Hi, the student team is entering next summer's field robot contest, and we need a machine for the weeding task: a six-wheeled field robot that tows a small sprayer trailer. We need one this year, and no series follows. It drives itself between maize rows 750 mm apart, wets weeds on its left or right on command, and turns at the headland into the next row with the trailer on. For the other tasks the trailer comes off.

Limits: 500 mm wide with everything on it, 600 mm high, 1.2 m long with the trailer, at least 45 mm off the ground, and 16 kg dry so that one person can lift it into a car. It should do 1 m/s, climb a 15 degree bank with a full load, and keep all its wheels down over ruts and clods of 25 mm. I want at least 1.5 litres on board, and the trailer rated for 2.5 kg because it will collect mud. The spray should reach at least 250 mm to each side of the middle and stay off the maize. It has to run for half an hour on our 11.1 V lithium packs (5 Ah, 136 x 46 x 25 mm). Expect rain and mud.

We already own the sensors: a pan-and-tilt network camera (110 mm across, half a kilo, 1/4-20 tripod socket) whose lens must sit at least 400 mm up, two USB ball webcams to spot weeds, two ultrasonic range finders and a compass module. The rules want a big red stop button that ends all driving and spraying; the computer should stay on so we don't lose the log. Budget is about 4,000 euros for parts and shop work, without the sensors. The students put it together themselves and must be able to repair it beside the field.

The designer's answer:

**What the row and the bank ask**

I start with the worst climb. The robot may weigh 14.5 kg dry with its trailer, and 17 kg with the rated 2.5 kg aboard. On 15 degrees that pulls back with 17 × 9.81 × sin 15° = 43 N. Six wheels of 75 mm radius at 1 N m each push 80 N, which leaves 37 N for soft soil. At 11.1 V the wheels turn at 167 rpm, or 1.3 m/s.

Steered wheels would need linkages and room for the tyres to swing inside 500 mm. I steer by the speed difference of the two sides instead. Slewing three axles 184 mm apart on soil with a friction of 0.6 takes about 8 N m for an 11.5 kg robot. The motors are good for 40 N on each side, 310 mm apart, or 12 N m.

One large motor a side with chains is the obvious alternative to six small ones. The chains would have to cross whatever lets the body flex, so I use six identical 12 V, 20 W gearmotors.

**Keeping six wheels on the ground**

A rigid frame on three axles lifts a pair of wheels in any hollow. I split the body into three tubs, one axle each, joined by two pitch hinges. The hinges lie halfway between the axles, and ±20 degrees lowers an end axle by 31 mm against the 25 mm asked. The 150 mm tyres stand 34 mm apart, and about 27 mm at full bend.

Three bodies on two free hinges still have one motion left: the middle tub, which carries the mast, could rock on its own axle. Four springs in each joint stop that. They must not be too stiff, or they hold the end wheels up. At 2.06 N/mm and 24 mm from the axis, four give about 4 × 2.06 × 24² × 0.35 = 1.7 N m at 20 degrees, and 1.8 with their preload. I estimate that an end tub's weight gives 2.1 N m or more, so the margin is thin. Rubber buffers end the travel.

The tubs are 2 mm 5052 sheet, laser-cut and folded, which suits both one robot and 16 kg. Their floor is 53 mm up, close under the 37 mm motors. Riveted bulkheads close the tubs at the joints. The hinges are 8 mm shoulder screws in acetal bushes, held by plate lugs. The battery and driver leads cross 22 mm below the axis, through rubber bellows; a full bend takes 8 mm of cable and they have 15 mm of slack.

**A wheel that does not hang on its gearhead**

The wheel's middle is 51 mm outboard of the gearhead's face. Half the robot's weight there, 56 N, would put 135 MPa into a 6 mm motor shaft before any shock, and all of it into the gearhead's bearing. So each wheel gets a stainless hub shaft in two sealed 12 × 21 × 5 bearings, inside a turned aluminium carrier screwed through the wall to the motor. The bearings sit 13 mm apart, so the outer one carries 2.1 times the wheel load.

Two set screws on the motor's flat pass the torque to the hub shaft, and a 14 mm hexagon passes it to the rim. Six rims do not pay for a mould, so they are printed solid in ASA and take bought truck tyres with foam inserts.

**A trailer that folds round behind**

The next row is 750 mm away, so the robot turns on a radius of 375 mm with its hitch 258 mm behind the middle. The trailer's axle is 360 mm behind the hitch. A steady circle would then fold the hitch by atan(258/375) + asin(360/455) = 87 degrees; half a turn should end near 81. The drawbar meets a rear tyre at about 91. A longer drawbar would fold further and use up the length limit.

A plain pin through the bar would bind as soon as the rear tub pitches. I use a 10 mm spherical bearing between necked spacers, which tilts 35 degrees. One M6 screw with its nut and one plug release the trailer.

The trailer's axle is 12 mm stainless bar with 8 mm journals. A wheel carries 27 N; three times that for knocks, 14 mm outside the shoulder, gives 23 MPa.

**Wetting weeds and sparing maize**

A welded tank is dear when only one is made. A piece of 125 mm PVC drain pipe with two cemented discs holds 1.73 litres. Two small diaphragm pumps, one a side, replace one pump and two valves, so each side sprays on its own. Each gives 0.7 l/min.

The nozzles sit 218 mm out on an aluminium angle 452 mm long. Two plain jets a side, landing 112 and 324 mm from the middle, would leave 212 mm dry between them and come within 51 mm of the row's centre line. So each nozzle is a stainless block with one bought flat-fan tip of 45 degrees, turned 8 degrees inward. The tip's mouth is 215 mm out and 177 mm from the ground, measured down the leaning trailer. The fan wets from 215 − 177 × tan 30.5° = 111 mm to 215 + 177 × tan 14.5° = 261 mm.

The tip passes 1 l/min at 2 bar, so 0.7 l/min takes 2 × 0.7² = 1 bar, and the pumps' bypass opens at 1.5. A brimful tank stands some 73 mm above the tips' mouths, or 0.007 bar, and a 0.1 bar check valve at each nozzle keeps it from dripping.

**Eyes, compass, power and the stop**

The electronics sit on a deck over the middle tub, under a folded hood on a foam gasket. A 15 mm square mast carries the camera; a stay under its foot takes it down to the deck, so the thin roof does not carry it alone. The compass must be far from the motors, so it tops a wooden pole more than 400 mm above them. The webcams look back past the rear tyres at the strips ahead of the nozzles.

One pack feeds the drives and the sprayer, the other the logic. Each stands in a drained well in an end tub and lifts out through a slot in the lid. The stop button drops two relays in series, so one stuck contact cannot keep motors or pumps alive, and the computer stays on its own pack. A dropped relay also puts a braking resistor across the drive rail.

**Putting it together**

The joints are built on the bench: hinges pinned first, bulkheads closed on springs and bellows in a vise, lug screws last. Motors, drivers and battery wells go into the tubs, which are then slid onto the joints and riveted. Lids, deck and hood follow, then the wheels and the trailer. Beside the field, a wheel comes off with one nut, the hood with four screws, and a pack with two straps and its plug.

**Check against the brief**

The model still has joints that only pitch; the roll pivots and the hitch's angle sensor asked for below are not yet in it.

- Width: met, 452 mm over the boom and 398 over the tyres.
- Height: met, 528 mm at the compass.
- Length: met, about 1,030 mm with the trailer straight.
- Ground clearance: met, 50.6 mm under the noses and the floor's screw heads.
- Lens height: met, 472 mm level and about 457 with the head fully down.
- Dry mass: 14.5 kg estimated, to be weighed. The roll pivots and the angle sensor asked for below are not in it, and together may add 1.5 kg at most.
- Speed: 1.3 m/s by the motors' rating, to be tested in soil.
- Bank: the motors have the force; the grip is to be tested.
- Ruts and clods: missed where they lie under one wheel only, since the joints pitch but do not twist, and other wheels then lift. Across a whole axle the joints allow 31 mm; whether the end wheels follow against the springs is to be tested. Before release each joint must also get a roll pivot; bellows, springs and the middle tub's sideways stability then have to be worked out again.
- Liquid: met. The neck traps about 0.07 litres of air on the nose-up trailer, so it fills to about 1.66.
- Trailer load of 2.5 kg: the axle has ample strength, since even a threefold notch effect at its shoulder makes 3 × 23 = 69 MPa against a yield of about 205; the whole trailer is to be tested on rough ground.
- Spray reach: 261 mm by the tip's rated angle. At 1 bar the fan closes somewhat, and down to 39 degrees it still reaches 250 mm; its wetting is to be tested. Its outer edge lies 375 − 261 = 114 mm short of the row's centre line, so wide leaves, a steering error or drift can still bring it onto the maize; that is to be tested too.
- Half an hour: to be tested. The drive pack allows 10 A on average; at the full 15 A it lasts 20 minutes.
- Headland turn: to be tested with wheel slip. The hitch has no stop or sensor, so with the trailer on the robot must neither reverse nor turn on the spot. A rule alone does not protect the tyre: before release the hitch must get an angle sensor that halts the drives short of 91 degrees.
- Stop: driving and spraying end by the circuit, to be tried on blocks. There is no holding brake, so the robot may creep on a bank. The 32 mm between the motors of an axle are too short for two brakes, so two wheel chocks belong to its kit, and on a bank a helper must walk within reach, hold it when it stops and chock both wheels of its lowest axle. Plain wedges would slide: under two wheels with 19 N each, the soil holds 2 × 19 × 0.6 = 23 N of the 43 N. So each chock is a hardwood wedge 50 mm high with two 100 mm steel pegs to push into the soil. Each wheel pushes with 43 / 2 = 21.5 N and would roll its 19 N up any face flatter than atan(21.5 / 19) = 49 degrees, so the wedge's face stands at 60. The chocks are not in the model yet, and their hold is to be tested. Whether the team can send that helper along is still to be asked.
- Rain and mud: gaskets, sealant and drains are there; to be tested.
- Budget: not costed. Folded sheet, printed rims, drain pipe and bought drives serve it, since nothing needs tooling, but parts and shop work must be priced before release.
- Repair beside the field: wheels, hood and packs come off as told above. The tubs are riveted to the joints, so how a spring or bellows is changed there has yet to be worked out.

Two more weak spots stay open. A push of 12 N at its top may break the compass pole, which spares the hood and costs two screws to change. The compass is also only about 125 mm to the side of the camera's axis, and panning swings the camera's tilt motor round, so it must be calibrated with the camera fitted and switched on, and read only while the camera points the same way as then. The team has not yet said whether a spare pole and this limit on the camera will do; if not, the pole must be stouter and the compass farther from the camera.

design.py (build123d, millimetres) builds the pieces and their assembly, and ends with product, the parts list, where each made piece names the folder of its shop programs. Part 1 of 4:

FILE: design.py
"""Six-wheeled field robot with sprayer trailer. x forward, y left, z up; origin on the ground under the middle axle."""
from math import asin, atan2, cos, degrees, hypot, radians, sin, sqrt, tan

from build123d import *


# ---- Chassis: three folded tubs, hinged in pitch
AXLE_PITCH, AXLE_Z = 184, 75
HALF_WIDTH, FLOOR_Z, TOP_Z = 106, 53, 123
SHEET, BEND_R = 2, 2
BEND = SHEET + BEND_R
HINGE_X, HINGE_Z = AXLE_PITCH / 2, (FLOOR_Z + TOP_Z) / 2
TUB_END, TUB_APEX, TUB_FLANGE = 79, 90, 20
NOSE_X, NOSE_R = 15, (TOP_Z - FLOOR_Z) / 2
SIDE_NOSE_R, LID_NOSE_R = NOSE_R - 0.3, NOSE_R + 0.2
LID_Z, LID_END, LID_TUCK = TOP_Z + SHEET, 81, 12
SLOT_X, SLOT_LENGTH, SLOT_WIDTH = -56, 172, 30
LID_SCREWS = [(x, y) for x in (-70, -10) for y in (-94, 94)]
SPARE_SCREWS = [(-29, -4), (-29, 10), (2, 25), (2, 37)]  # they close the mounts for more sensors in the front lid
CLEAR = {2.2: 2.6, 2.9: 3.4, 3: 3.4, 4: 4.5, 5: 5.5, 6: 6.6}  # clearance holes
CLINCH_HOLE, PILOT = {3: 4.2, 4: 5.4}, {2.2: 1.7, 2.9: 2.3}
RUN_OUT = 1.6  # plain shank between an M6 thread and its shoulder
STRETCH = 0.97  # bore of a rubber part, as a share of its seat
BEAD = 1.2  # a bead of sealant along a seam
DRAIN_X, DRAIN_Y, DRAIN_HOLE, DRAIN_BORE = 62, 80, 8, 5  # in the floor behind each bulkhead

# ---- Body joints
JOINT_GAP, JOINT_RANGE = 30, 20
BULKHEAD_X, BULKHEAD_FLANGE = HINGE_X - JOINT_GAP / 2, 20
RIVET_BACK, RIVET_Z, RIVET_D = 13, 20, 3
FLANGE_Z, BULKHEAD_PLAY = RIVET_Z + 2 * RIVET_D, 0.3
LUG_T, LUG_BASE, LUG_SHOULDER, LUG_NOSE, LUG_SCREW_Z, LUG_THREAD, LUG_HOLE = 8, 26, 11, 10, 8, 8, 10.5
PIN_LUG_Y, BUSH_LUG_Y = 92, -82.8  # between the springs and beside the walls, so that the bulkheads are not bent
PIN_D, PIN_LENGTH = 8, 10  # ISO 7379 shoulder screw
BUSH_D, BUSH_BORE, BUSH_FLANGE, BUSH_FLANGE_T, BUSH_LENGTH = 12, 8.1, 16, 1, 9.6
SPRING_SEATS = [(y, z) for y in (-90, 90) for z in (-24, 24)]
# Four springs of 2.06 N/mm give 1.8 N m at the end of the range, and an end segment's weight gives 2.1 or more: its wheels follow the ground down to the buffers.
# With all wheels down, the middle segment pitches half as far as both joints bend: the springs right it with 0.74 N m a degree, against 0.08 from its weight,
# and the drives' rated torque nods it by 3 degrees.
SPRING_D, SPRING_WIRE, SPRING_COILS, SPRING_FREE = 15, 1.3, 5.5, 39.5
BUFFER_D, BUFFER_H, BUFFER_STEM = 11, 10.4, 5
GROMMET_HOLE, GROMMET_BORE, GROMMET_LIP, GROMMET_FLANGE, GROMMET_Y, GROMMET_Z = 22, 18, 0.8, 1.5, 50, -18  # an XT60 plug passes
BOOT_D, BOOT_WALL, BOOT_FOLDS = 27.5, 1, 5  # its folds open to 49, where the joint asks 41 at most

# ---- Wheel drive; its z runs outward from the tub's side
MOTOR_D, MOTOR_LENGTH, MOTOR_BOSS, MOTOR_SHAFT, MOTOR_FLAT, MOTOR_SHAFT_END = 37, 88, 12, 6, 2.5, 16
MOTOR_SCREWS = [(15.5 * cos(radians(a)), 15.5 * sin(radians(a))) for a in (30, 150, 210, 330)]  # 31 mm circle of a 37 mm gearhead
CARRIER_D, CARRIER_FLANGE, CARRIER_FLANGE_T, CARRIER_LENGTH = 25, 40, 4, 39
CARRIER_SPIGOT, CARRIER_SPIGOT_L, CARRIER_LIP = 23.4, 1.8, 19
HUB_D, HUB_SEAT, HUB_BEARING_W, HUB_BEARINGS_Z, HUB_PRESS = 12, 21, 5, (19, 32), 0.01  # sealed 6801 bearings
SEAT_PLAY, END_FLOAT = 0.01, 0.1  # the outer rings slide into the carrier, between its lip and the pilot
PILOT_PLAY, PILOT_FLOOR = 0.03, 2
CLIP_T, CLIP_GROOVE, SHAFT_GROOVE_D = 1, 1.1, 11.5  # DIN 471, 12 mm
SET_SCREWS, KEY_HOLE, PILOT_KEY_HOLE = (7, 13), 4.5, 5
HUB_START, HUB_LEAD, HUB_LEAD_END, HUB_BORE_END, HUB_COLLAR, HUB_LAND, HUB_LAND_Z = 3, 11.8, 15.5, 17, 14.5, 18, 38.5
HEX_AF, HEX_PLAY, HEX_Z, HEX_END, HUB_END = 14, 0.1, 46, 55, 69.5  # 14 mm wheel hexagon
WHEEL_Z, RIM_WEB = 49, 4.4
RIM_SPIGOT, RIM_NIP = 9, 0.04  # the wheel's washer is drawn up against this spigot, and only nips the web
SPIGOT_END = HEX_END + RIM_WEB - RIM_NIP
TYRE_R, TYRE_W, TYRE_SHOULDER, TREAD_DEPTH, TREAD_PITCHES = 75, 88, 22, 3.5, 18
RIM_R, RIM_LIP_R, RIM_W, RIM_WALL, RIM_DISH, RIM_WELL = 40, 43, 82, 2.5, 4, 33

# ---- Batteries and motor drivers; each pack stands on edge in a drained well, and lifts out through the slot of its lid
PACK_Y, PACK_L, PACK_T = -11, 136, 25
PACK_FOOT, PACK_H, STRAP_Z = 76, 46, 74
PLUG_Y, PLUG_W, PLUG_T, PLUG_PITCH, PLUG_GRIP = 73, 16, 8, 7.2, 10  # XT60
PLUG_SEAT, SOCKET_BELOW, SOCKET_ABOVE, PLUG_NOSE, PLUG_NECK, PLUG_NIP = 112, 10, 8, 7, 6, 0.04
WELL_Z, WELL_TOP, WELL_WALL, WELL_RIM, WELL_GASKET_T = 69, 121, 2, 3.8, 3
WELL_FEET_Y, WELL_RIBS_Y, WELL_DRAIN, CRADLE_SCREW_X = (-26, 26), (-42, 12), 6, 12
STRAPS_Y, STRAP_W = (-56, 50), 5
DRIVER_X, DRIVER_L, DRIVER_W = -47, 44, 72  # on the floor of the middle tub
DRIVER_BOSS, DRIVER_Z = 6, 98  # upright on the dry side of a well
DRIVER_BACK = SLOT_X + SLOT_WIDTH / 2 + WELL_WALL + DRIVER_BOSS
DRIVER_HOLES = [(x, y) for x in (-18, 18) for y in (-32, 32)]
DRIVER_PLUG_H, DRIVER_PLUGS = 7, {"supply": (-8, 0), "signal": (-17, 0), "left motor": (10, 27), "right motor": (10, -27), "left encoder": (10, 19), "right encoder": (10, -19)}
BOARD_T, STANDOFF = 1.6, 8
CONVERTER_AT, CONVERTER_EARS = (-47, 0), 34

# ---- Electronics box
DECK_L, HOOD_X, HOOD_Y, HOOD_Z, GASKET_T, GASKET_W = 160, 79, 105, 187, 4, 6
HOOD_SKIRT, HOOD_RELIEF = LID_Z + 2.7, BEND + 1  # the skirt sinks a third into the gasket
POSTS = [(x, y) for x in (-68.5, 68.5) for y in (-93, 93)]
DECK_GROMMETS = [(x, y) for x in (-61, 61) for y in (-GROMMET_Y, GROMMET_Y, -20)]
HOOD_GROMMETS = [(28, 24), (-50, -28)]
MAST_LEADS = {"camera": (-3, 0, 3), "network": (3, 0, 4), "compass": (0, 3.5, 2.5), "sonars": (0, -3.5, 2.5)}  # x and y in the grommet, and diameter
REAR_LEADS = {"hub": (-2.5, 0, 3), "stop": (2.5, 0, 3)}
COMPUTER_AT, COMPUTER_SIZE = (0, -63), (100, 72)  # Pico-ITX
COMPUTER_PLUGS = {"supply": (-26, 24), "hub": (-9, 24), "control": (8, 24), "network": (26, 24)}
COMPUTER_OUTLETS = {"fan": (-42, -8), "camera": (42, 8)}  # fused 12 V
CONTROL_AT, CONTROL_SIZE = (-2, 4), (90, 58)
POWER_AT, POWER_SIZE, POWER_PROP = (0, 67), (104, 64), (-9, -28)  # a fifth standoff bears the push on plugs and fuses
CONTROL_PLUGS = {"battery": (-31, -21), "switch": (-20, -22), "converter": (-9, -22), "rear": (4, -24), "middle": (16, -24), "front": (28, -24),
                 "relay": (-28.5, 24), "trailer": (-13, 24), "sonars": (1, 24), "compass": (17, 24), "start": (30.5, 24), "usb": (24, 10)}
POWER_PLUGS = {"battery": (46, 12), "front": (32, -27), "middle": (17, -27), "rear": (2, -27), "trailer": (-23, -25), "stop": (8.5, 4), "relay": (25, 4)}
BOARD_HOLE, BOARD_HOLE_INSET, BOARD_CORNER = 3.2, 4, 2
SWITCH_AT, SWITCH_CUT = (-27, 15), (19, 12.7)  # on the roof, inside the coils of cable and more than 100 from any tyre
SOCKET_AT, SOCKET_D = (4, 166), 12  # M12 socket on the rear wall
START_AT = (-24, -7)  # M12 push button between the main switch and the stop button
VENT_Y, VENT_Z, VENT_D, FAN_W, FAN_T = 66, 156, 36, 40, 10  # in the rear wall: the fan blows in on the right, at the computer
FAN_SCREWS = [(-16, -16), (16, 16)]  # 32 mm pitch of a 40 mm fan
COWL_W, COWL_ABOVE, COWL_BELOW, COWL_DEPTH = 52, 22, 24, 12
HUB_AT, HUB_COVER, HUB_EARS = (-31, 78), (62, 44, 16), 37
HUB_BOARD, HUB_MOUTH, HUB_SOCKETS, HUB_LEAD_Z = (22, 36, 2.6), -5, {"right": -9, "left": 9}, 5.5
HUB_TAIL, HUB_NOTCH = (-23.5, -18), 5  # its own lead to the computer
USB_SHELL, USB_BODY, USB_RELIEF = (12, 12, 4.5), (20, 16, 8), 8  # USB type A plug
STOP_AT, BRIDGE_L, BRIDGE_W, BRIDGE_H, BRIDGE_FOOT, STOP_HOLE = (-36, -82), 48, 40, 53, 15, 22.3  # 22 mm pilot device
STOP_COLLAR_H, STOP_TRAVEL = 19, 4
STOP_PLUG_AT, STOP_PLUG_TURN, STOP_PLUG_L, STOP_PLUG_H, STOP_SLEEVE = (21, -74), 62, 48, 8, 20
BRIDGE_POST = (POSTS[0][0] - STOP_AT[0], POSTS[0][1] - STOP_AT[1])
BRIDGE_SCREWS = [(i * BRIDGE_POST[0], j * BRIDGE_POST[1]) for i, j in ((1, -1), (-1, -1), (-1, 1))]

# ---- Mast, camera, pole
MAST_X, MAST_W, MAST_TOP, MAST_TIES, MAST_LEAD_Y = 50, 15, 368, (262, 296), 10
MAST_THREAD, MAST_HOLE, STAY_AF, STAY_STUD, STAY_HOLE = 12, 15, 10, 12, 10.3
FOOT_T, FOOT_W, FOOT_H, FOOT_END, FOOT_HOLE_X, FOOT_SCREW_X = 2, 18, 56, 118, 107, 68.5
MAST_FOOT_SCREWS, MAST_HEAD_SCREWS = (207, 235), (316, 346)
CAMERA_X, PLATFORM_R, PLATFORM_TAB, PLATFORM_T, PLATFORM_BEND_R = 19, 33, 67, 3, 5
TRIPOD_D, TRIPOD_PITCH, TRIPOD_DEPTH, TRIPOD_SCREW_L = 6.35, 1.27, 9, 9.5  # 1/4-20 tripod socket
PLATFORM_Z = MAST_TOP + PLATFORM_BEND_R
CAMERA_Z = PLATFORM_Z + PLATFORM_T
CAMERA_R, CAMERA_BACK, CAMERA_BACK_H, PAN_Z, TILT_Z, HEAD_W = 55, 53, 33, 35, 86, 61
AERIAL_AT, VISOR_T = (-47, -39), 1
POLE_Y, POLE_T, POLE_W, POLE_FOOT, POLE_TOP, POLE_SCREWS = 93, 8, 12, 130, 523, (140, 170)
COMPASS_L, COMPASS_W, COMPASS_H, COMPASS_AHEAD, CASE_WALL, POLE_SOCKET = 48, 32, 14, 7, 1.6, 9
COMPASS_SCREWS, COMPASS_Z, COMPASS_CABLE = [(9, -8), (17, 8)], 7.4, (-7, -11.5)
POLE_PLUG_Z, POLE_PLUG_L = 464, 28

# ---- Sensors on the lids, in the frame of an end tub
SONAR_X, SONAR_Y, SONAR_SPLAY, SONAR_W, SONAR_H, SONAR_FOOT, SONAR_T = 2, 78, 25, 22, 52, 32, 2.5
SONAR_FOOT_SCREWS, SONAR_SCREWS = (-14, -26), [(-6, 14), (6, 46)]
WEBCAM_X, WEBCAM_Y, WEBCAM_SCREWS, WEBCAM_STALK = 0, 72, (-18, 4), 25
BALL_R, BALL_OUT, BALL_UP, BALL_FLAT, WEBCAM_BASE_H = 22, 15, 41, 20.5, 9
WEBCAM_BACK, WEBCAM_DOWN = 65, 28  # each looks back past its tyre, at the strip that its nozzle is about to reach

# ---- Hitch
HITCH_X, HITCH_Z, HITCH_YAW, HITCH_SWING, HITCH_TILT = -258, 150, -11, 85, 35
TONGUE_W, BAR_T, TONGUE_ROOT, TONGUE_SCREWS, PAD_T = 20, 4, -35, (-14, 8), 6
BALL_SEAT, BALL_PLAY, BALL_SPHERE, BALL_BORE, BALL_INNER_W, BALL_OUTER_W = 19, 0.03, 16, 10, 9, 6  # GE 10 spherical bearing
BALL_LIP, BALL_DRILL, BALL_REACH = 17.5, 18.5, 8  # the lip under the race keeps the eye on it; the necks of the spacers end at the reach
TONGUE_TOP = LID_Z + PAD_T + BAR_T
SPACER_H, SPACER_D, SPACER_NECK, SPACER_BORE = HITCH_Z - BALL_REACH - TONGUE_TOP, 12, 8.2, 6.2

# ---- Trailer; x from the hitch, z from the top of its deck
BAR_W, BAR_KINK, BAR_BEND_R, BAR_END, BAR_SCREWS, BAR_HOLES = 25, 30, 12, -400, (-222, -300, -388), (-70, -115, -160)
BAR_TIES = (-182, -80)
TRAILER_LEAD_BOW = [(-225, 18, 142), (-182, 52, 141), (-152, 50, 143)]  # slack for the rear joint and the hitch, over the rear lid
BED_FRONT, BED_REAR, BED_Y, BED_WAIST, BED_TAIL_Y = -205, -480, 105, (-385, -430), 66
TRAILER_AXLE_X, TRAILER_AXLE_Z, TRAILER_TYRE_R, TRAILER_TYRE_W = -370, -32, 61, 38  # behind the middle of the tank, so that the full trailer rests on its hitch
BED_ABOVE_BAR = SHEET + BAR_T / 2
AXLE_BACK, AXLE_BELOW = -TRAILER_AXLE_X - BAR_KINK, -TRAILER_AXLE_Z - BED_ABOVE_BAR
TRAILER_PITCH = degrees(asin((HITCH_Z - BAR_T / 2 - TRAILER_TYRE_R) / hypot(AXLE_BACK, AXLE_BELOW)) - atan2(AXLE_BELOW, AXLE_BACK))
AXLE_D, JOURNAL_D, AXLE_SHOULDER, JOURNAL_L, AXLE_THREAD_L = 12, 8, 113, 23.9, 11
BLOCK_Y, BLOCK_BASE, BLOCK_SCREW_X, BLOCK_BORE = 94, 36, 11, AXLE_D + 0.03
WHEEL_HUB_R, WHEEL_HUB_W, WHEEL_HUB_Y, WHEEL_BED_R, WHEEL_DISH_R, WHEEL_DISH = 30, 30, 112, 26, 23, 3
WHEEL_HOLES, WHEEL_HOLES_R, WHEEL_HOLE = 6, 17.5, 5
WHEEL_SEAT, WHEEL_PRESS, WHEEL_BEARING_W = 22, 0.09, 7  # sealed 608 bearings
BEAD_R, BEAD_Z, BEAD_W = 24.5, 10, 4  # the groove that keeps the tyre on
TANK_R, TANK_WALL, TANK_Z, TANK_FRONT, TANK_REAR, TANK_END_T = 62.5, 3.2, 68, -273, -451, 6  # 125 x 3.2 drain pipe, EN 1401
TANK_SEAT = 120  # both ends are bored to this for their discs
TANK_REAR_T, SEAL_T, SEAL_FITTED = 15, 1.5, 1.2
PROP_Y, PROP_Z, PROP_HOLE, PROP_DEPTH = 48, 92, 4, 10  # the uprights are screwed to the tank
NECK_X, NECK_D, NECK_BEAD, NECK_SPIGOT, NECK_BORE, NECK_FOOT, NECK_TOP = -374, 54, 60, 50, 44, 118, 158
CAP_SEAT, CAP_LIFT, CAP_T, CAP_PLUG = 50, 4.5, 3.5, 14  # 50 mm drain socket; the fingers go under the cap's rim
CAP_RING, CAP_CORD, CAP_SQUEEZE, CAP_RING_Z, CAP_GROOVE_W = 46, 2, 0.11, -8, 2.65  # greased; it only keeps splashes in
CAP_GROOVE_D = CAP_SEAT - 2 * CAP_CORD * (1 - CAP_SQUEEZE)
CAP_HOLLOW, CAP_VENT = 38, 1
JACKET_T, JACKET_TOE, JACKET_FOOT_Y, JACKET_HEEL, JACKET_GAP = 1, -256, 82, -400, (-344, -284)
JACKET_SCREWS = [(x, y) for x in (-268, -390) for y in (-74, 74)]
BAND_X, BAND_W, BAND_T, BAND_FOOT = -424, 9, 0.4, 36
SADDLE_X, SADDLE_L, SADDLE_Y, SADDLE_SCREWS, PAD_FREE, PAD_FITTED = -340, 100, (36, 58), (-35, 35), 3, 2
OUTLET_Y, OUTLET_Z = 17, 28
PUMP_X, PUMP_Z, PUMP_D, PUMP_L, PORT_Y, BARB_ROOT = -248, 34, 37, 61, (OUTLET_Y, 28), 20
VALVE_L, VALVE_BARB_Z, VALVE_BARB_ROOT, VALVE_DROOP = 14, 10.5, 6, 35
PUMP_PLUG_Y, PUMP_PLUG_ANGLE = 25, 45
CLAMP_Y, CLAMP_W, CLAMP_D, CLAMP_SCREW_X, CLAMP_SLIT_Z, CLAMP_SLIT = 49, 22, 46, 17, 4, 1.6
HOSE_D, HOSE_BORE, BARB_D, HOSE_LIE, HOSE_BEND = 7, 4, 4.4, 3.7, 12
BARB_L, BARB_RIDGE, BARB_RIDGE_Z, HOSE_CLIP_Z, HOSE_CLIP_W = 8, 5, 5, 0.8, 3.5
RELAY_BOX_AT, RELAY_BOX_L, RELAY_BOX_W, RELAY_BOX_H, RELAY_BOX_SCREW_X = (-314, -84), 52, 32, 28, 18
PUMP_BOARD_SIZE, PUMP_BOARD_Z, PUMP_BOARD_HOLE, PUMP_BOARD_HOLES = (47, 27), 11, 2.7, [(-19.5, -9.5), (19.5, 9.5)]
PUMP_PLUGS = {"in": (12, 0), "out": (-12, 0)}
NOTCH_W, NOTCH_Z = 14, 19  # the plugs stay inside, and the leads drop into a notch at each end
FRONT_WIRES = {"minus": (-3, 20.8, 1.6), "signals": (0, 20.8, 2.2), "plus": (3, 20.8, 1.6), "left pump -": (-4.5, 23.8, 1.6), "left pump +": (-1.5, 23.8, 1.6),
               "right pump -": (1.5, 23.8, 1.6), "right pump +": (4.5, 23.8, 1.6)}  # y and z in the notch, and diameter
REAR_WIRES = {"right lamp": (-5, 22, 2), "left lamp": (-1.5, 22, 2), "sounder -": (2, 22, 1.6), "sounder +": (5, 22, 1.6)}
BOOM_X, BOOM_TOP, BOOM_HALF, BOOM_LEG = -455, 131, 226, 15
BOOM_HOLE_Z, UPRIGHT_Y, UPRIGHT_SCREWS_Y = BOOM_TOP - 8.5, (62, 105), (72, 96)
UPRIGHT_KNEE, UPRIGHT_FOOT, UPRIGHT_FOOT_Y, UPRIGHT_FOOT_SCREWS = 62, 22, (30, 62), (38, 54)
NOZZLE_Y, NOZZLE_W, NOZZLE_TOP, NOZZLE_DROP = 218, 14, 4.5, 14
NOZZLE_THREAD, NOZZLE_BORE, NOZZLE_FLOOR = 9, 2.5, 9.5
TIP_D, TIP_PITCH, TIP_THREAD, TIP_TAP, TIP_DRILL, TIP_HEX, TIP_L, TIP_BORE = 9.73, 0.907, 7, 8, 10.5, 5, 9, 3  # 1/8 inch pipe thread
FAN_ANGLE, FAN_AIM, FAN_SLOT = 45, 8, 1  # aimed inward, it wets the ground from 111 to 261 beside the middle
BOOM_TIE_Y, BOOM_TIE_W, BOOM_TAPES, BOOM_TAPE_W = 126, 24.5, (-40, 71, 90, 111), 6
LOOM_AT, LOOM_D, LOOM_TIES, BED_TIE = (-447, -73), 4.8, (58, 89), (-229, -85, 3.3)
LAMP_Y, LAMP_SCREWS, LAMP_SCREW_X = 167, (-18, 18), -464
HORN_TILT, HORN_BRACKET_T, HORN_BRACKET_W, HORN_KNEE, HORN_ARM, HORN_SCREWS, HORN_FOOT_Y = 20, 2, 24, 158, 32, (12, 25), 6

UP, DOWN = (Align.CENTER, Align.CENTER, Align.MIN), (Align.CENTER, Align.CENTER, Align.MAX)
CUT = Mode.SUBTRACT


# ---------------------------------------------------------------- sketches

def corners(points, radii):
    """Where each rounded corner of a polyline begins, peaks and ends."""
    points = [Vector(p) for p in points]
    for a, b, c, r in zip(points, points[1:], points[2:], radii):
        back, on = (a - b).normalized(), (c - b).normalized()
        half = radians(back.get_angle(on)) / 2
        yield b + back * (r / tan(half)), b + (back + on).normalized() * (r / sin(half) - r), b + on * (r / tan(half))


def path(points, radii):
    """Lines and tangent arcs along a polyline; radii has one value for each corner."""
    edges, here = [], Vector(points[0])
    for start, peak, end in corners(points, radii):
        if (start - here).length > 1e-4:
            edges.append(Edge.make_line(here, start))
        if (end - start).length > 1e-4:
            edges.append(Edge.make_three_point_arc(start, peak, end))
        here = end
    if (Vector(points[-1]) - here).length > 1e-4:
        edges.append(Edge.make_line(here, points[-1]))
    return edges


def outline(*points):
    """A closed outline through (u, v) or (u, v, corner radius); the first corner is sharp."""
    return Face(Wire(path([p[:2] for p in (*points, points[0])], [p[2] if len(p) > 2 else 0 for p in points[1:]])))


def bent(points, thickness, radius):
    """The section of a bent sheet about its middle line; radius is the inside one."""
    points = [Vector(p) for p in points]
    ways = [(b - a).normalized() for a, b in zip(points, points[1:])]
    lefts = [Vector(-w.Y, w.X) for w in ways]
    mitres = [lefts[0], *((a + b) / (1 + a.dot(b)) for a, b in zip(lefts, lefts[1:])), lefts[-1]]
    turns = [a.cross(b).Z > 0 for a, b in zip(ways, ways[1:])]
    left, right = ([p + m * (side * thickness / 2) for p, m in zip(points, mitres)] for side in (1, -1))
    return Face(Wire([*path(left, [radius + thickness * (not t) for t in turns]), *path(right, [radius + thickness * t for t in turns]),
                      Edge.make_line(left[0], right[0]), Edge.make_line(left[-1], right[-1])]))


def side_plane(y):
    """A sketch plane with x and z as its axes; it extrudes toward -y."""
    return Plane.XZ.offset(-y)


def corner_holes(size):
    return [(i * (size[0] / 2 - BOARD_HOLE_INSET), j * (size[1] / 2 - BOARD_HOLE_INSET)) for i in (-1, 1) for j in (-1, 1)]


def shifted(points, by):
    return [(x + by[0], y + by[1]) for x, y in points]


def slot(grow=0.0):
    """The battery slot, grown all round."""
    with BuildSketch(mode=Mode.PRIVATE) as sketch:
        with Locations((SLOT_X, 0)):
            SlotOverall(SLOT_LENGTH + 2 * grow, SLOT_WIDTH + 2 * grow, rotation=90)
    return sketch.sketch


def hexagon(across_flats):
    return Face(Wire.make_polygon([Vector(across_flats / sqrt(3), 0).rotate(Axis.Z, 60 * k) for k in range(6)]))


POWER_HOLES = [*corner_holes(POWER_SIZE), POWER_PROP]
BOARD_STANDOFFS = [*shifted(corner_holes(COMPUTER_SIZE), COMPUTER_AT), *shifted(corner_holes(CONTROL_SIZE), CONTROL_AT), *shifted(POWER_HOLES, POWER_AT)]
END_DRAINS = [(-DRAIN_X, -DRAIN_Y), (-DRAIN_X, DRAIN_Y)]
MIDDLE_DRAINS = [(s * x, y) for s in (1, -1) for x, y in END_DRAINS]
CRADLE_SCREWS = [(SLOT_X + x, y) for y in WELL_FEET_Y for x in (-CRADLE_SCREW_X, CRADLE_SCREW_X)]
DRIVER_FACE = Location(Plane((DRIVER_BACK, 0, DRIVER_Z), x_dir=(0, 0, 1), z_dir=(1, 0, 0)))
VENTS = {side: Location(Plane((-HOOD_X, y, VENT_Z), x_dir=(0, -1, 0), z_dir=(-1, 0, 0))) for side, y in (("inlet", -VENT_Y), ("outlet", VENT_Y))}
CONVERTER_SCREWS = shifted([(0, -CONVERTER_EARS), (0, CONVERTER_EARS)], CONVERTER_AT)
HUB_SCREWS = shifted([(-HUB_EARS, 0), (HUB_EARS, 0)], HUB_AT)
SONARS = [Location((SONAR_X, s * SONAR_Y, LID_Z), (0, 0, s * SONAR_SPLAY)) for s in (-1, 1)]
SONAR_HOLES = [tuple((s * Pos(x, 0, 0)).position)[:2] for s in SONARS for x in SONAR_FOOT_SCREWS]
WEBCAM_HOLES = [(WEBCAM_X + x, y) for y in (-WEBCAM_Y, WEBCAM_Y) for x in WEBCAM_SCREWS]
BLOCK_SCREWS = [(TRAILER_AXLE_X + x, y) for y in (-BLOCK_Y, BLOCK_Y) for x in (-BLOCK_SCREW_X, BLOCK_SCREW_X)]
SADDLE_SCREW_Y = SADDLE_Y[1] - 7
SADDLE_HOLES = [(SADDLE_X + x, y) for y in (-SADDLE_SCREW_Y, SADDLE_SCREW_Y) for x in SADDLE_SCREWS]
CLAMP_HOLES = [(PUMP_X + x, y) for y in (-CLAMP_Y, CLAMP_Y) for x in (-CLAMP_SCREW_X, CLAMP_SCREW_X)]
RELAY_BOX_HOLES = shifted([(-RELAY_BOX_SCREW_X, 0), (RELAY_BOX_SCREW_X, 0)], RELAY_BOX_AT)
UPRIGHT_X = BOOM_X - SHEET
UPRIGHT_HOLES = [(UPRIGHT_X - 13, s * y) for s in (-1, 1) for y in UPRIGHT_FOOT_SCREWS]
BOOM_HOLES = [(6, [NOZZLE_Y]), (3, [*UPRIGHT_SCREWS_Y, HORN_FOOT_Y])]
LAMP_HOLES = [(LAMP_SCREW_X - BOOM_X, s * LAMP_Y + y) for s in (1, -1) for y in LAMP_SCREWS]
TONGUE_EYE = -HITCH_X - AXLE_PITCH
MAST_FACE = MAST_X + MAST_W / 2
POLE_X = HOOD_X + POLE_T / 2


# ---------------------------------------------------------------- chassis

def tub_section():
    y, low, high = HALF_WIDTH - SHEET / 2, FLOOR_Z + SHEET / 2, TOP_Z - SHEET / 2
    lip = HALF_WIDTH - TUB_FLANGE
    return bent([(-lip, high), (-y, high), (-y, low), (y, low), (y, high), (lip, high)], SHEET, BEND_R)


def tub_ear(way):
    """The rounded end of a side wall, which rolls past its neighbour's."""
    low, high = (way * TUB_END, FLOOR_Z + BEND), (way * TUB_END, TOP_Z - BEND)
    return Face(Wire([Edge.make_three_point_arc(low, (way * TUB_APEX, HINGE_Z), high), Edge.make_line(high, low)]))


def tub_nose():
    """The round end of an end tub's side wall, inside the nose of its lid."""
    with BuildSketch(mode=Mode.PRIVATE) as nose:
        with Locations((NOSE_X, HINGE_Z)):
            Circle(SIDE_NOSE_R)
            Rectangle(2 * NOSE_R, 2 * NOSE_R, align=(Align.MAX, Align.CENTER), mode=CUT)
            Rectangle(SHEET, 2 * (NOSE_R - BEND - 1), align=(Align.MAX, Align.CENTER))  # bend relief
    return nose.sketch


def make_middle_tub():
    with BuildPart() as tub:
        extrude(Plane.YZ * tub_section(), TUB_END, both=True)
        for y in (HALF_WIDTH, SHEET - HALF_WIDTH):
            with BuildSketch(side_plane(y)):
                add([tub_ear(-1), tub_ear(1)])
            extrude(amount=SHEET)
        with BuildSketch(side_plane(0)):  # drives and rivets
            with Locations((0, AXLE_Z)):
                Circle(CARRIER_SPIGOT / 2 + 0.1)
                with Locations(MOTOR_SCREWS):
                    Circle(CLEAR[3] / 2)
            with Locations((0, HINGE_Z)), GridLocations(2 * (BULKHEAD_X - RIVET_BACK), 2 * RIVET_Z, 2, 2):
                Circle(RIVET_D / 2 + 0.1)
        extrude(amount=HALF_WIDTH, both=True, mode=CUT)
        with BuildSketch(Plane.XY.offset(FLOOR_Z)):  # driver, converter and drains
            with Locations(shifted(DRIVER_HOLES, (-DRIVER_X, 0)) + CONVERTER_SCREWS):
                Circle(CLINCH_HOLE[3] / 2)
            with Locations(MIDDLE_DRAINS):
                Circle(DRAIN_HOLE / 2)
        extrude(amount=SHEET, mode=CUT)
        with BuildSketch(Plane.XY.offset(TOP_Z)):
            with Locations(POSTS):
                Circle(CLINCH_HOLE[4] / 2)
        extrude(amount=-SHEET, mode=CUT)
    return tub.part


def make_end_tub():
    with BuildPart() as tub:
        extrude(Plane.YZ.offset(-TUB_END) * tub_section(), TUB_END + NOSE_X - SHEET, dir=(1, 0, 0))
        for y in (HALF_WIDTH, SHEET - HALF_WIDTH):
            with BuildSketch(side_plane(y)):
                add(tub_nose())
                add(tub_ear(-1))
            extrude(amount=SHEET)
        with BuildSketch(side_plane(0)):  # drives and rivets
            with Locations((0, AXLE_Z)):
                Circle(CARRIER_SPIGOT / 2 + 0.1)
                with Locations(MOTOR_SCREWS):
                    Circle(CLEAR[3] / 2)
            with Locations((RIVET_BACK - BULKHEAD_X, HINGE_Z)), GridLocations(0, 2 * RIVET_Z, 1, 2):
                Circle(RIVET_D / 2 + 0.1)
        extrude(amount=HALF_WIDTH, both=True, mode=CUT)
        with BuildSketch(Plane.XY.offset(FLOOR_Z)):  # drains of the tub and the battery cradle, and screws of the cradle
            with Locations(END_DRAINS):
                Circle(DRAIN_HOLE / 2)
            with Locations([(SLOT_X, y) for y in WELL_FEET_Y]):
                Circle(WELL_DRAIN / 2 + 1)
            with Locations(CRADLE_SCREWS):
                Circle(CLEAR[2.9] / 2)
        extrude(amount=SHEET, mode=CUT)
        with BuildSketch(Plane.XY.offset(TOP_Z)):
            with Locations(LID_SCREWS):
                Circle(CLINCH_HOLE[3] / 2)
            add(slot(WELL_RIM + 0.5))  # the lips clear the cradle
        extrude(amount=-SHEET, mode=CUT)
    return tub.part


def end_lid(holes):
    """A lid with its battery slot and a nose that is rolled round to under the floor."""
    radius = LID_NOSE_R
    top, reach = TOP_Z + SHEET / 2, NOSE_X + radius + SHEET / 2
    low = top - 2 * radius - SHEET
    with BuildPart() as lid:
        extrude(side_plane(0) * bent([(-LID_END, top), (reach, top), (reach, low), (NOSE_X - LID_TUCK, low)], SHEET, radius), HALF_WIDTH, both=True)
        with BuildSketch(Plane.XY.offset(TOP_Z)):
            add(slot())
            for d, places in [(CLEAR[3], LID_SCREWS), *holes]:
                with Locations(places):
                    Circle(d / 2)
        extrude(amount=SHEET, mode=CUT)
    return lid.part


def make_front_lid():
    return end_lid([(CLEAR[3], SONAR_HOLES), (CLINCH_HOLE[3], SPARE_SCREWS)])


def make_rear_lid():
    return end_lid([(CLEAR[3], WEBCAM_HOLES), (CLEAR[5], [(x, 0) for x in TONGUE_SCREWS])])


def tub_room(inset):
    """The inside of a tub up to its lid, about the hinge and drawn in all round."""
    y, z, lip = HALF_WIDTH - SHEET - inset, NOSE_R - SHEET - inset, HALF_WIDTH - TUB_FLANGE - inset
    half = [(y, -z, BEND_R - inset), (y, z, BEND_R - inset), (lip, z), (lip, z + SHEET)]
    return outline((0, -z), *half, *((-p[0], *p[1:]) for p in reversed(half)))


def make_bulkhead():
    """Outer face on x = 0, at the height of the hinge, flanges back into its tub. It reaches into the tub's corners and up between its lips."""
    y = HALF_WIDTH - 1.5 * SHEET
    with BuildPart() as bulkhead:
        with BuildSketch(Plane.YZ):
            add(tub_room(BULKHEAD_PLAY))
            with Locations((-y, 0), (y, 0)):  # bend reliefs
                Rectangle(2 * BEND, 2 * (FLANGE_Z + SHEET), mode=CUT)
        extrude(amount=-SHEET)
        extrude(bent([(-BULKHEAD_FLANGE, -y), (-SHEET / 2, -y), (-SHEET / 2, y), (-BULKHEAD_FLANGE, y)], SHEET, BEND_R), FLANGE_Z, both=True)
        with BuildSketch(Plane.YZ):
            with Locations(SPRING_SEATS):
                Circle(BUFFER_STEM / 2)
            with Locations((PIN_LUG_Y, 0), (BUSH_LUG_Y, 0)), GridLocations(0, 2 * LUG_SCREW_Z, 1, 2):
                Circle(CLEAR[4] / 2)
            with Locations((-GROMMET_Y, GROMMET_Z), (GROMMET_Y, GROMMET_Z)):
                Circle(GROMMET_HOLE / 2)
        extrude(amount=-SHEET, mode=CUT)
        with BuildSketch(side_plane(0)):
            with Locations((-RIVET_BACK, -RIVET_Z), (-RIVET_BACK, RIVET_Z)):
                Circle(RIVET_D / 2 + 0.1)
        extrude(amount=HALF_WIDTH, both=True, mode=CUT)
    return bulkhead.part


def make_bulkhead_seal():
    """Sealant that is run round a bulkhead from the joint's side: it fills the slit and the bend reliefs, and laps onto tub and lid."""
    bulkhead = make_bulkhead()
    with BuildPart() as seal:
        extrude(Plane.YZ.offset(-SHEET) * tub_room(0), SHEET + BEAD, dir=(1, 0, 0))
        extrude(Plane.YZ * tub_room(BEAD), BEAD, dir=(1, 0, 0), mode=CUT)
        with BuildSketch(Plane.YZ):
            add(tub_room(BULKHEAD_PLAY))
            Rectangle(2 * (HALF_WIDTH - SHEET - BEND - 1), 2 * TOP_Z, mode=Mode.INTERSECT)
        extrude(amount=-SHEET, mode=CUT)
        add(bulkhead, mode=CUT)
    return seal.part


def make_nose_seal():
    """Sealant between a side wall and the nose of its lid, and in the bend reliefs. The nose drains through its lap under the floor."""
    with BuildPart() as seal:
        with BuildSketch(side_plane(0)):
            with Locations((NOSE_X, TOP_Z - LID_NOSE_R)):
                Circle(LID_NOSE_R)
                Rectangle(2 * LID_NOSE_R, 2 * LID_NOSE_R, align=(Align.MAX, Align.CENTER), mode=CUT)
                Rectangle(SHEET, 2 * LID_NOSE_R, align=(Align.MAX, Align.CENTER))
            add(tub_nose(), mode=CUT)
        extrude(amount=BEND / 2, both=True)
    return seal.part


def make_drain_plug():
    """From the underside of a floor. Water leaves by two windows at the floor's level, and the cap turns back what splashes up."""
    r, top = DRAIN_HOLE / 2, SHEET + 4.5
    with BuildPart() as plug:
        revolve(Plane.XZ * outline((DRAIN_BORE / 2, -1), (r + 1.5, -1), (r + 1.5, 0), (r, 0), (r, SHEET), (r + 0.6, SHEET), (r - 0.5, top), (0, top), (0, top - 1.2), (DRAIN_BORE / 2, top - 1.2)), Axis.Z)
        with Locations((0, 0, SHEET)):
            Box(2 * DRAIN_HOLE, 4, 2.5, align=UP, mode=CUT)
    return plug.part


def lug(reach, base, bore, screw_pitch):
    """A plate lug: its base on x = 0 with two M4 holes, its eye at x = reach."""
    with BuildPart() as block:
        with BuildSketch():
            add(outline((0, -base / 2), (LUG_SHOULDER, -base / 2, 2), (reach + LUG_NOSE, -6, 7), (reach + LUG_NOSE, 6, 7), (LUG_SHOULDER, base / 2, 2), (0, base / 2)))
            with Locations((reach, 0)):
                Circle(bore / 2, mode=CUT)
        extrude(amount=LUG_T / 2, both=True)
        with Locations(Plane((0, 0, 0), z_dir=(-1, 0, 0), x_dir=(0, 1, 0))), GridLocations(2 * screw_pitch, 0, 2, 1):
            Hole(2, LUG_THREAD)
            Hole(1.65, LUG_HOLE)
    return block.part


def make_pin_lug():
    return lug(JOINT_GAP / 2, LUG_BASE, 6, LUG_SCREW_Z)


def make_bush_lug():
    return lug(JOINT_GAP / 2, LUG_BASE, BUSH_D, LUG_SCREW_Z)


def make_hinge_bush():
    with BuildPart() as bush:
        Cylinder(BUSH_FLANGE / 2, BUSH_FLANGE_T, align=DOWN)
        Cylinder(BUSH_D / 2 + 0.03, BUSH_LENGTH - BUSH_FLANGE_T, align=UP)
        chamfer(bush.edges().sort_by(Axis.Z)[-1], 0.4)
        Cylinder(BUSH_BORE / 2, 3 * BUSH_LENGTH, mode=CUT)
    return bush.part


def make_hinge_pin():  # ISO 7379
    with BuildPart() as pin:
        Cylinder(6.5, 5.5, align=UP)
        Cylinder(PIN_D / 2 - 0.01, PIN_LENGTH, align=DOWN)
        Cylinder(3, PIN_LENGTH + 11, align=DOWN)
        extrude(Plane.XY.offset(5.5) * hexagon(4), -3.3, mode=CUT)
    return pin.part


def make_centring_spring():
    with BuildPart() as spring:
        Cylinder(SPRING_D / 2, JOINT_GAP, align=UP)
        Cylinder(SPRING_D / 2 - SPRING_WIRE, JOINT_GAP, align=UP, mode=CUT)
    return spring.part


def make_buffer():
    r, stem = BUFFER_D / 2, BUFFER_STEM / 2
    with BuildPart() as buffer:
        revolve(Plane.XZ * outline((0, -SHEET - 3), (stem - 0.5, -SHEET - 3), (stem + 0.7, -SHEET), (stem, -SHEET), (stem, 0), (r, 0), (r - 0.5, BUFFER_H, 4.5), (0, BUFFER_H)), Axis.Z)
    return buffer.part


def make_grommet():
    with BuildPart() as grommet:
        with Locations((0, 0, -SHEET / 2)):
            Cylinder(GROMMET_HOLE / 2 + GROMMET_LIP, SHEET + 2 * GROMMET_FLANGE)
            Cylinder(GROMMET_HOLE, SHEET, mode=CUT)
            Cylinder(GROMMET_HOLE / 2, SHEET)
            Cylinder(GROMMET_BORE / 2, SHEET + 2 * GROMMET_FLANGE, mode=CUT)
    return grommet.part


def make_cable_boot():
    """A bellows that snaps into both bulkheads of a joint. The leads slide in it, and their slack lies in the middle tub."""
    neck, lip, bore, crest = GROMMET_HOLE / 2, GROMMET_HOLE / 2 + GROMMET_LIP, GROMMET_BORE / 2, BOOT_D / 2
    step = (JOINT_GAP - 2 * GROMMET_FLANGE) / (2 * BOOT_FOLDS)
    folds = [(crest if k % 2 else bore + BOOT_WALL, GROMMET_FLANGE + k * step) for k in range(2 * BOOT_FOLDS + 1)]
    collar = [(bore, -SHEET - GROMMET_FLANGE), (lip - 1, -SHEET - GROMMET_FLANGE), (lip, -SHEET), (neck, -SHEET), (neck, 0), (neck + 2, 0), (neck + 2, GROMMET_FLANGE)]
    with BuildPart() as boot:
        revolve(Plane.XZ * outline(*collar, *folds, *((r, JOINT_GAP - z) for r, z in reversed(collar)), *((r - BOOT_WALL, z) for r, z in reversed(folds))), Axis.Z)
    return boot.part


# ---------------------------------------------------------------- wheel drive

def make_gearmotor():
    """Gearhead, motor can and encoder cap, behind the tub's wall."""
    face, r = -SHEET, MOTOR_D / 2
    with BuildPart() as motor:
        revolve(Plane.XZ * outline((0, face), (3.1, face), (3.1, 1), (MOTOR_BOSS / 2, 1), (MOTOR_BOSS / 2, face), (r, face), (r, face - 25), (r - 1, face - 25), (r - 1, face - 76, 1),
                                   (r - 2, face - 76), (r - 2, face - MOTOR_LENGTH, 1.5), (0, face - MOTOR_LENGTH)), Axis.Z)
        Cylinder(3.1, 12, align=DOWN, mode=CUT)
        with Locations(Plane.XY.offset(face)), Locations(MOTOR_SCREWS):
            Hole(1.5, 5.5)
    return motor.part


def make_gearmotor_shaft():
    with BuildPart() as shaft:
        with Locations((0, 0, -11.9)):
            Cylinder(MOTOR_SHAFT / 2 - 0.01, MOTOR_SHAFT_END + 11.9, align=UP)
        with Locations((0, MOTOR_FLAT, 4)):
            Box(MOTOR_SHAFT, 1, MOTOR_SHAFT_END, align=(Align.CENTER, Align.MIN, Align.MIN), mode=CUT)
    return shaft.part


def make_carrier():
    seat, lip = (HUB_SEAT + SEAT_PLAY) / 2, HUB_BEARINGS_Z[1] + HUB_BEARING_W
    with BuildPart() as carrier:
        revolve(Plane.XZ * outline(
            (seat + 0.3, -CARRIER_SPIGOT_L), (CARRIER_SPIGOT / 2 - 0.3, -CARRIER_SPIGOT_L), (CARRIER_SPIGOT / 2, 0.3 - CARRIER_SPIGOT_L), (CARRIER_SPIGOT / 2, 0),
            (CARRIER_FLANGE / 2, 0), (CARRIER_FLANGE / 2, CARRIER_FLANGE_T), (CARRIER_D / 2, CARRIER_FLANGE_T), (CARRIER_D / 2, CARRIER_LENGTH),
            (CARRIER_LIP / 2, CARRIER_LENGTH), (CARRIER_LIP / 2, lip), (seat, lip), (seat, 0.3 - CARRIER_SPIGOT_L)), Axis.Z)
        with Locations(MOTOR_SCREWS):
            Cylinder(CLEAR[3] / 2, CARRIER_FLANGE_T, align=UP, mode=CUT)
        with Locations([(0, 0, z) for z in SET_SCREWS]):  # holes for the key
            Cylinder(KEY_HOLE / 2, CARRIER_D, rotation=(-90, 0, 0), align=UP, mode=CUT)
    return carrier.part


def make_motor_pilot():
    """Centres the gearhead's boss in the bearing bore, and backs the inboard bearing; it slides out when the motor is off."""
    r, bore, end = (HUB_SEAT - PILOT_PLAY) / 2, (MOTOR_BOSS + PILOT_PLAY) / 2, HUB_BEARINGS_Z[0] - END_FLOAT
    with BuildPart() as pilot:
        revolve(Plane.XZ * outline((bore + 0.5, -SHEET), (r, -SHEET), (r, end - 0.3), (r - 0.3, end), (CARRIER_LIP / 2, end), (CARRIER_LIP / 2, PILOT_FLOOR), (bore, PILOT_FLOOR), (bore, 0.5 - SHEET)), Axis.Z)
        with Locations([(0, 0, z) for z in SET_SCREWS]):  # holes for the key
            Cylinder(PILOT_KEY_HOLE / 2, HUB_SEAT, rotation=(-90, 0, 0), align=UP, mode=CUT)
    return pilot.part


def make_key_hole_plug():
    """It reaches into the pilot, and keeps its holes in line."""
    with BuildPart() as plug:
        Cylinder(KEY_HOLE / STRETCH / 2, 3.2, align=DOWN)
        Cylinder(2.8, 1.2, align=UP)
    return plug.part


def make_hub_shaft():
    """The bearings are pressed on by their inner rings. The set screws are started so far that the motor's shaft goes in only with its flat toward them."""
    r, lead, clip, collar = (HUB_D + HUB_PRESS) / 2, HUB_LEAD / 2, HUB_BEARINGS_Z[0], HUB_BEARINGS_Z[1] + HUB_BEARING_W
    with BuildPart() as shaft:
        revolve(Plane.XZ * outline(
            (MOTOR_SHAFT / 2 + 0.3, HUB_START), (lead - 0.5, HUB_START), (lead, HUB_START + 0.5), (lead, HUB_LEAD_END), (r, HUB_LEAD_END + 0.5),
            (r, clip - CLIP_GROOVE), (SHAFT_GROOVE_D / 2, clip - CLIP_GROOVE), (SHAFT_GROOVE_D / 2, clip),
            (r, clip), (r, collar), (HUB_COLLAR / 2, collar), (HUB_COLLAR / 2, HUB_LAND_Z), (HUB_LAND / 2, HUB_LAND_Z), (HUB_LAND / 2, HEX_Z - 0.5), (HUB_LAND / 2 - 0.5, HEX_Z),
            (RIM_SPIGOT / 2, HEX_Z), (RIM_SPIGOT / 2, SPIGOT_END), (3, SPIGOT_END), (3, HUB_END - 0.7), (2.3, HUB_END), (0, HUB_END),
            (0, HUB_BORE_END + 2.7), (MOTOR_SHAFT / 2 - 0.1, HUB_BORE_END + 1), (MOTOR_SHAFT / 2 - 0.1, HUB_BORE_END), (MOTOR_SHAFT / 2, HUB_BORE_END), (MOTOR_SHAFT / 2, HUB_START + 0.3)), Axis.Z)
        extrude(Plane.XY.offset(HEX_Z) * hexagon(HEX_AF - HEX_PLAY), HEX_END - HEX_Z)
        with Locations([(0, 0, z) for z in SET_SCREWS]):
            Cylinder(2, HUB_D, rotation=(-90, 0, 0), align=UP, mode=CUT)
    return shaft.part


def ring(bore, outside, width):
    with BuildPart() as part:
        Cylinder(outside / 2, width, align=UP)
        Cylinder(bore / 2, width, align=UP, mode=CUT)
    return part.part


def make_bearing_spacer():
    """Between the inner rings."""
    return ring(HUB_D + 0.1, HUB_COLLAR, HUB_BEARINGS_Z[1] - HUB_BEARINGS_Z[0] - HUB_BEARING_W)


def make_shaft_circlip():  # DIN 471
    r = SHAFT_GROOVE_D / 2
    with BuildPart() as clip:
        with BuildSketch():
            with Locations((-0.4, 0)):
                Circle(r + 1.4)
            with Locations((r + 1.2, 0)), GridLocations(0, 4.2, 1, 2):  # lugs for the pliers
                Circle(1.7)
                Circle(0.85, mode=CUT)
            Circle(r, mode=CUT)
            Rectangle(2 * r, 1.2, align=(Align.MIN, Align.CENTER), mode=CUT)
        extrude(amount=CLIP_T)
    return clip.part


def make_v_ring():
    """As moulded: it is stretched onto the shaft, and its lip bends back on the carrier's face."""
    r = STRETCH * HUB_LAND / 2
    with BuildPart() as seal:
        revolve(Plane.XZ * outline((r, 1.6), (r + 2.6, -0.5), (r + 3.4, -0.5), (r + 3.4, 0.3), (r + 1.2, 2), (r + 3, 2.4), (r + 2.4, 5), (r, 5)), Axis.Z)
    return seal.part


def make_rim():
    """About the middle of the wheel; +z is outward."""
    edge, well, seat = RIM_W / 2, RIM_WELL / 2, HEX_END - WHEEL_Z
    floor, dish, bore = seat + RIM_WEB, edge - RIM_DISH, RIM_SPIGOT / 2 + 0.1
    with BuildPart() as rim:
        revolve(Plane.XZ * outline(
            (bore, floor), (8, floor), (well, floor + well - 8), (well, dish - 0.5, 1.5), (RIM_R - 3, edge - 1.5), (RIM_R - 1.5, edge), (RIM_LIP_R - 0.5, edge), (RIM_LIP_R, edge - 0.5),
            (RIM_LIP_R, edge - RIM_WALL), (RIM_R, edge - RIM_WALL), (RIM_R, 1 - edge), (RIM_R - 1, -edge), (RIM_R - RIM_WALL, -edge),
            (RIM_R - RIM_WALL, edge - 4.5, 2), (well + RIM_WALL, dish - 3.3, 2), (well + RIM_WALL, floor + 4), (12, seat - 8), (bore, seat - 8)), Axis.Z)
        extrude(Plane.XY.offset(seat) * hexagon(HEX_AF + HEX_PLAY), -8, mode=CUT)
    return rim.part


def tyre_section(crown, inset=0.0):
    """The carcass about the middle of the wheel: bead, side wall, shoulder and crown."""
    side, bead = TYRE_W / 2 - inset, RIM_W / 2 - RIM_WALL - inset
    half = [(RIM_R, bead), (RIM_LIP_R + 0.3, bead), (RIM_LIP_R + 3, side, 3), (crown, side, TYRE_SHOULDER - inset)]
    return outline(*half, *((p[0], -p[1], *p[2:]) for p in reversed(half)))

def make_tyre():
    step = 360 / TREAD_PITCHES
    middle = [(-11, -3), (-3, -9), (9, -6), (11, 3), (3, 9), (-9, 6)]
    flank = [(-11, 12), (-1, 8), (11, 12), (10, 24), (0, 27), (-11, 24)]
    shoulder = [(-10, 30), (1, 27), (10, 30), (8, 41), (-8, 41)]
    with BuildPart() as tread:
        for block, turn in ((middle, 0), (flank, step / 2), (shoulder, 0)):
            with BuildSketch(Plane(Rot(0, 0, turn) * Plane.YZ.offset(55).location)):
                add([outline(*((s * u, s * w) for u, w in block)) for s in ((1,) if block is middle else (1, -1))])
            extrude(amount=25)
        revolve(Plane.XZ * tyre_section(TYRE_R), Axis.Z, mode=Mode.INTERSECT)
    with BuildPart() as tyre:
        revolve(Plane.XZ * tyre_section(TYRE_R - TREAD_DEPTH), Axis.Z)
        with PolarLocations(0, TREAD_PITCHES, start_angle=90):
            add(tread.part)
        revolve(Plane.XZ * tyre_section(TYRE_R - TREAD_DEPTH - 3, 3), Axis.Z, mode=CUT)
    return tyre.part


def make_tyre_foam():
    with BuildPart() as foam:
        revolve(Plane.XZ * tyre_section(TYRE_R - TREAD_DEPTH - 3, 3), Axis.Z)
    return foam.part


# ---------------------------------------------------------------- batteries and electronics

def make_battery():
    """Three pouch cells in a shrink sleeve, on edge."""
    with BuildPart() as pack:
        Box(PACK_T, PACK_L, PACK_H, align=UP)
        fillet(pack.edges(), 3)
        with Locations((0, 0, PACK_H + 2.4)), GridLocations(PACK_T / 3, 0, 2, 1):  # the sleeve sinks in between the cells
            Cylinder(3, PACK_L - 30, rotation=(90, 0, 0), mode=CUT)
        extrude(Plane.YZ * bent([(-24, PACK_H - 1), (-12, PACK_H + 2.5), (12, PACK_H + 2.5), (24, PACK_H - 1)], 0.5, 10), 5, both=True)  # a loop of tape to lift it by
    return pack.part


def make_battery_socket():
    """Its collar lies on z = 0."""
    with BuildPart() as socket:
        with BuildSketch(Plane.XY.offset(-SOCKET_BELOW)):
            RectangleRounded(PLUG_W, PLUG_T, 1.2)
        extrude(amount=SOCKET_BELOW + SOCKET_ABOVE)
        with BuildSketch():
            RectangleRounded(PLUG_W + 3, PLUG_T + 3, 2)
        extrude(amount=1.5)
        with BuildSketch(Plane.XY.offset(SOCKET_ABOVE)):
            RectangleRounded(PLUG_W - 2, PLUG_T - 2, 1)
        extrude(amount=-PLUG_NOSE, mode=CUT)
    return socket.part


def make_battery_plug():
    """From the mouth of its socket; its cap stands above the lid, where the fingers pull it."""
    with BuildPart() as plug:
        with BuildSketch(Plane.XY.offset(PLUG_NECK)):
            RectangleRounded(PLUG_W + 4, PLUG_T + 6, 3)
        extrude(amount=PLUG_GRIP)
        fillet(plug.faces().sort_by(Axis.Z)[-1].edges(), 2)
        with BuildSketch():
            RectangleRounded(PLUG_W, PLUG_T, 1.2)
        extrude(amount=PLUG_NECK)
        with BuildSketch():
            RectangleRounded(PLUG_W - 2 + PLUG_NIP, PLUG_T - 2 + PLUG_NIP, 1)
        extrude(amount=-PLUG_NOSE)
    return plug.part


def cradle(hand):
    """A closed well under the slot, in its tub's frame: what falls in runs out through its feet. The socket stands at the end that hand points to."""
    floor, inside, pack_end = FLOOR_Z + SHEET, WELL_Z + WELL_WALL, PACK_Y + PACK_L / 2 + 0.5
    with BuildPart() as well:
        extrude(Plane.XY.offset(WELL_TOP) * slot(WELL_RIM), -2 * WELL_WALL)
        chamfer(well.faces().sort_by(Axis.Z)[0].edges(), WELL_RIM - WELL_WALL - 0.1)
        extrude(Plane.XY.offset(WELL_Z) * slot(WELL_WALL), WELL_TOP - WELL_Z)
        with Locations([(SLOT_X, y, floor) for y in WELL_FEET_Y]):
            Box(SLOT_WIDTH + 2 * WELL_WALL, 12, WELL_Z - floor, align=UP)
        with Locations(DRIVER_FACE), Locations(DRIVER_HOLES):  # bosses for the driver
            Cylinder(3.2, DRIVER_BOSS, align=DOWN)
            Cylinder(PILOT[2.9] / 2, DRIVER_BOSS - 0.5, align=DOWN, mode=CUT)
        extrude(Plane.XY.offset(inside) * slot(), WELL_TOP - inside, mode=CUT)
        with BuildSketch(Plane.XY.offset(inside)):  # pillar for the socket
            add(slot(1))
            with Locations((SLOT_X, hand * (pack_end + SLOT_WIDTH))):
                Rectangle(2 * SLOT_WIDTH, 2 * SLOT_WIDTH, mode=Mode.INTERSECT)
        extrude(amount=PLUG_SEAT - inside)
        with BuildSketch(Plane.XY.offset(WELL_Z)):  # way for its leads
            with Locations((SLOT_X, hand * (PLUG_Y - 2))):
                RectangleRounded(PLUG_W + 4, PLUG_T + 10, 4)
        extrude(amount=PLUG_SEAT - SOCKET_BELOW - WELL_Z, mode=CUT)
        with BuildSketch(Plane.XY.offset(WELL_Z)):
            with Locations((SLOT_X, hand * PLUG_Y)):
                RectangleRounded(PLUG_W + 0.3, PLUG_T + 0.3, 1.2)
        extrude(amount=PLUG_SEAT - WELL_Z, mode=CUT)
        with Locations([(SLOT_X, hand * y, inside) for y in STRAPS_Y]):  # sills, with a tunnel for each strap
            Box(PACK_T - 5, 12, PACK_FOOT - inside, align=UP)
            Box(PACK_T - 5, STRAP_W + 1, STRAP_Z - inside, align=UP, mode=CUT)
        for y in WELL_RIBS_Y:  # ribs that keep the pack upright
            for s in (-1, 1):
                wall, crest = SLOT_X + s * SLOT_WIDTH / 2, SLOT_X + s * (PACK_T / 2 + 0.3)
                extrude(side_plane(hand * y) * outline((wall, inside), (crest, inside), (crest, PLUG_SEAT), (wall, WELL_TOP - 2)), 2, both=True)
        with Locations([(SLOT_X, y, floor) for y in WELL_FEET_Y]):
            Cylinder(WELL_DRAIN / 2, inside - floor, align=UP, mode=CUT)
        with Locations(Plane.XY.offset(floor)), Locations(CRADLE_SCREWS):
            Cylinder(PILOT[2.9] / 2, 10, align=UP, mode=CUT)
    return well.part


def make_cradle():
    return cradle(1)


def make_rear_cradle():
    return cradle(-1)


def make_cradle_gasket():
    """As cut: the lid presses a third out of it."""
    with BuildPart() as gasket:
        with BuildSketch():
            add(slot(WELL_RIM))
            add(slot(), mode=CUT)
        extrude(amount=WELL_GASKET_T)
    return gasket.part


def strap(width, low, high, radius, breadth):
    """A cable tie drawn tight round a section, in the plane x-z."""
    with BuildPart() as tie:
        for grow, mode in ((1, Mode.ADD), (0, CUT)):
            x, z0, z1 = width / 2 + grow, low - grow, high + grow
            extrude(side_plane(0) * outline((-x, z0), (x, z0), (x, z1, radius + grow), (-x, z1, radius + grow)), breadth / 2, both=True, mode=mode)
    return tie.part


def make_loom_tie():
    with BuildPart() as tie:
        Cylinder(LOOM_D / 2 + 0.8, 2.5)
        Box(LOOM_D / 2 + 4.5, 3, 2.5, align=(Align.MIN, Align.CENTER, Align.CENTER))  # head
        Cylinder(LOOM_D / 2, 2.5, mode=CUT)
    return tie.part


def make_motor_driver():
    with BuildPart() as driver:
        with BuildSketch():
            RectangleRounded(DRIVER_L, DRIVER_W, 3)
            with Locations(DRIVER_HOLES):
                Circle(1.6, mode=CUT)
        extrude(amount=BOARD_T)
        with BuildSketch(Plane.XY.offset(BOARD_T)):  # plug sockets: supply, signal, two motors, two encoders
            with Locations(list(DRIVER_PLUGS.values())):
                Rectangle(8, 7.5)
        extrude(amount=DRIVER_PLUG_H - BOARD_T)
        with BuildSketch(Plane.XY.offset(BOARD_T)):  # heat sink
            with Locations((9, 0)):
                Rectangle(22, 22)
        extrude(amount=3)
        with Locations((9, 0, BOARD_T)), GridLocations(0, 5.1, 1, 5):
            Box(22, 1.6, 12, align=UP)
    return driver.part


def eared_box(length, width, height, ear_x, ear_y, radius):
    """A box with two screw ears."""
    with BuildPart() as box:
        with BuildSketch():
            RectangleRounded(length, width, radius)
        extrude(amount=height)
        fillet(box.faces().sort_by(Axis.Z)[-1].edges(), radius / 2)
        with BuildSketch():
            with Locations((0, ear_y)):
                SlotCenterToCenter(2 * ear_x, 9)
                with Locations((-ear_x, 0), (ear_x, 0)):
                    Circle(CLEAR[3] / 2, mode=CUT)
        extrude(amount=2)
    return box.part


def make_usb_hub():
    """A bare module on its tape, with two type A sockets that look forward and a lead of its own."""
    with BuildPart() as hub:
        with Locations((HUB_MOUTH - 1, 0)):
            Box(*HUB_BOARD, align=(Align.MAX, Align.CENTER, Align.MIN))
        with Locations([(HUB_MOUTH, y, HUB_LEAD_Z) for y in HUB_SOCKETS.values()]):
            Box(*(size + 1.4 for size in USB_SHELL), align=(Align.MAX, Align.CENTER, Align.CENTER))
            Box(*USB_SHELL, align=(Align.MAX, Align.CENTER, Align.CENTER), mode=CUT)
        with Locations(HUB_TAIL):
            Box(6, 8, HUB_LEAD_Z + 2.5, align=(Align.CENTER, Align.MIN, Align.MIN))
    return hub.part


def make_webcam_plug():
    """From the mouth of its socket, with its lead toward +x."""
    length, width, height = USB_SHELL
    with BuildPart() as plug:
        Box(*USB_BODY, align=(Align.MIN, Align.CENTER, Align.CENTER))
        fillet(plug.edges().filter_by(Axis.X), 1.5)
        Box(length - 1, width + PLUG_NIP, height + PLUG_NIP, align=(Align.MAX, Align.CENTER, Align.CENTER))
        with Locations(Plane.YZ.offset(USB_BODY[0])):
            Cone(3, 2.2, USB_RELIEF, align=UP)
    return plug.part


HUB_NOTCHES = [*(Pos(HUB_COVER[0] / 2, y) for y in HUB_SOCKETS.values()), Pos(HUB_TAIL[0], -HUB_COVER[1] / 2) * Rot(0, 0, -90)]
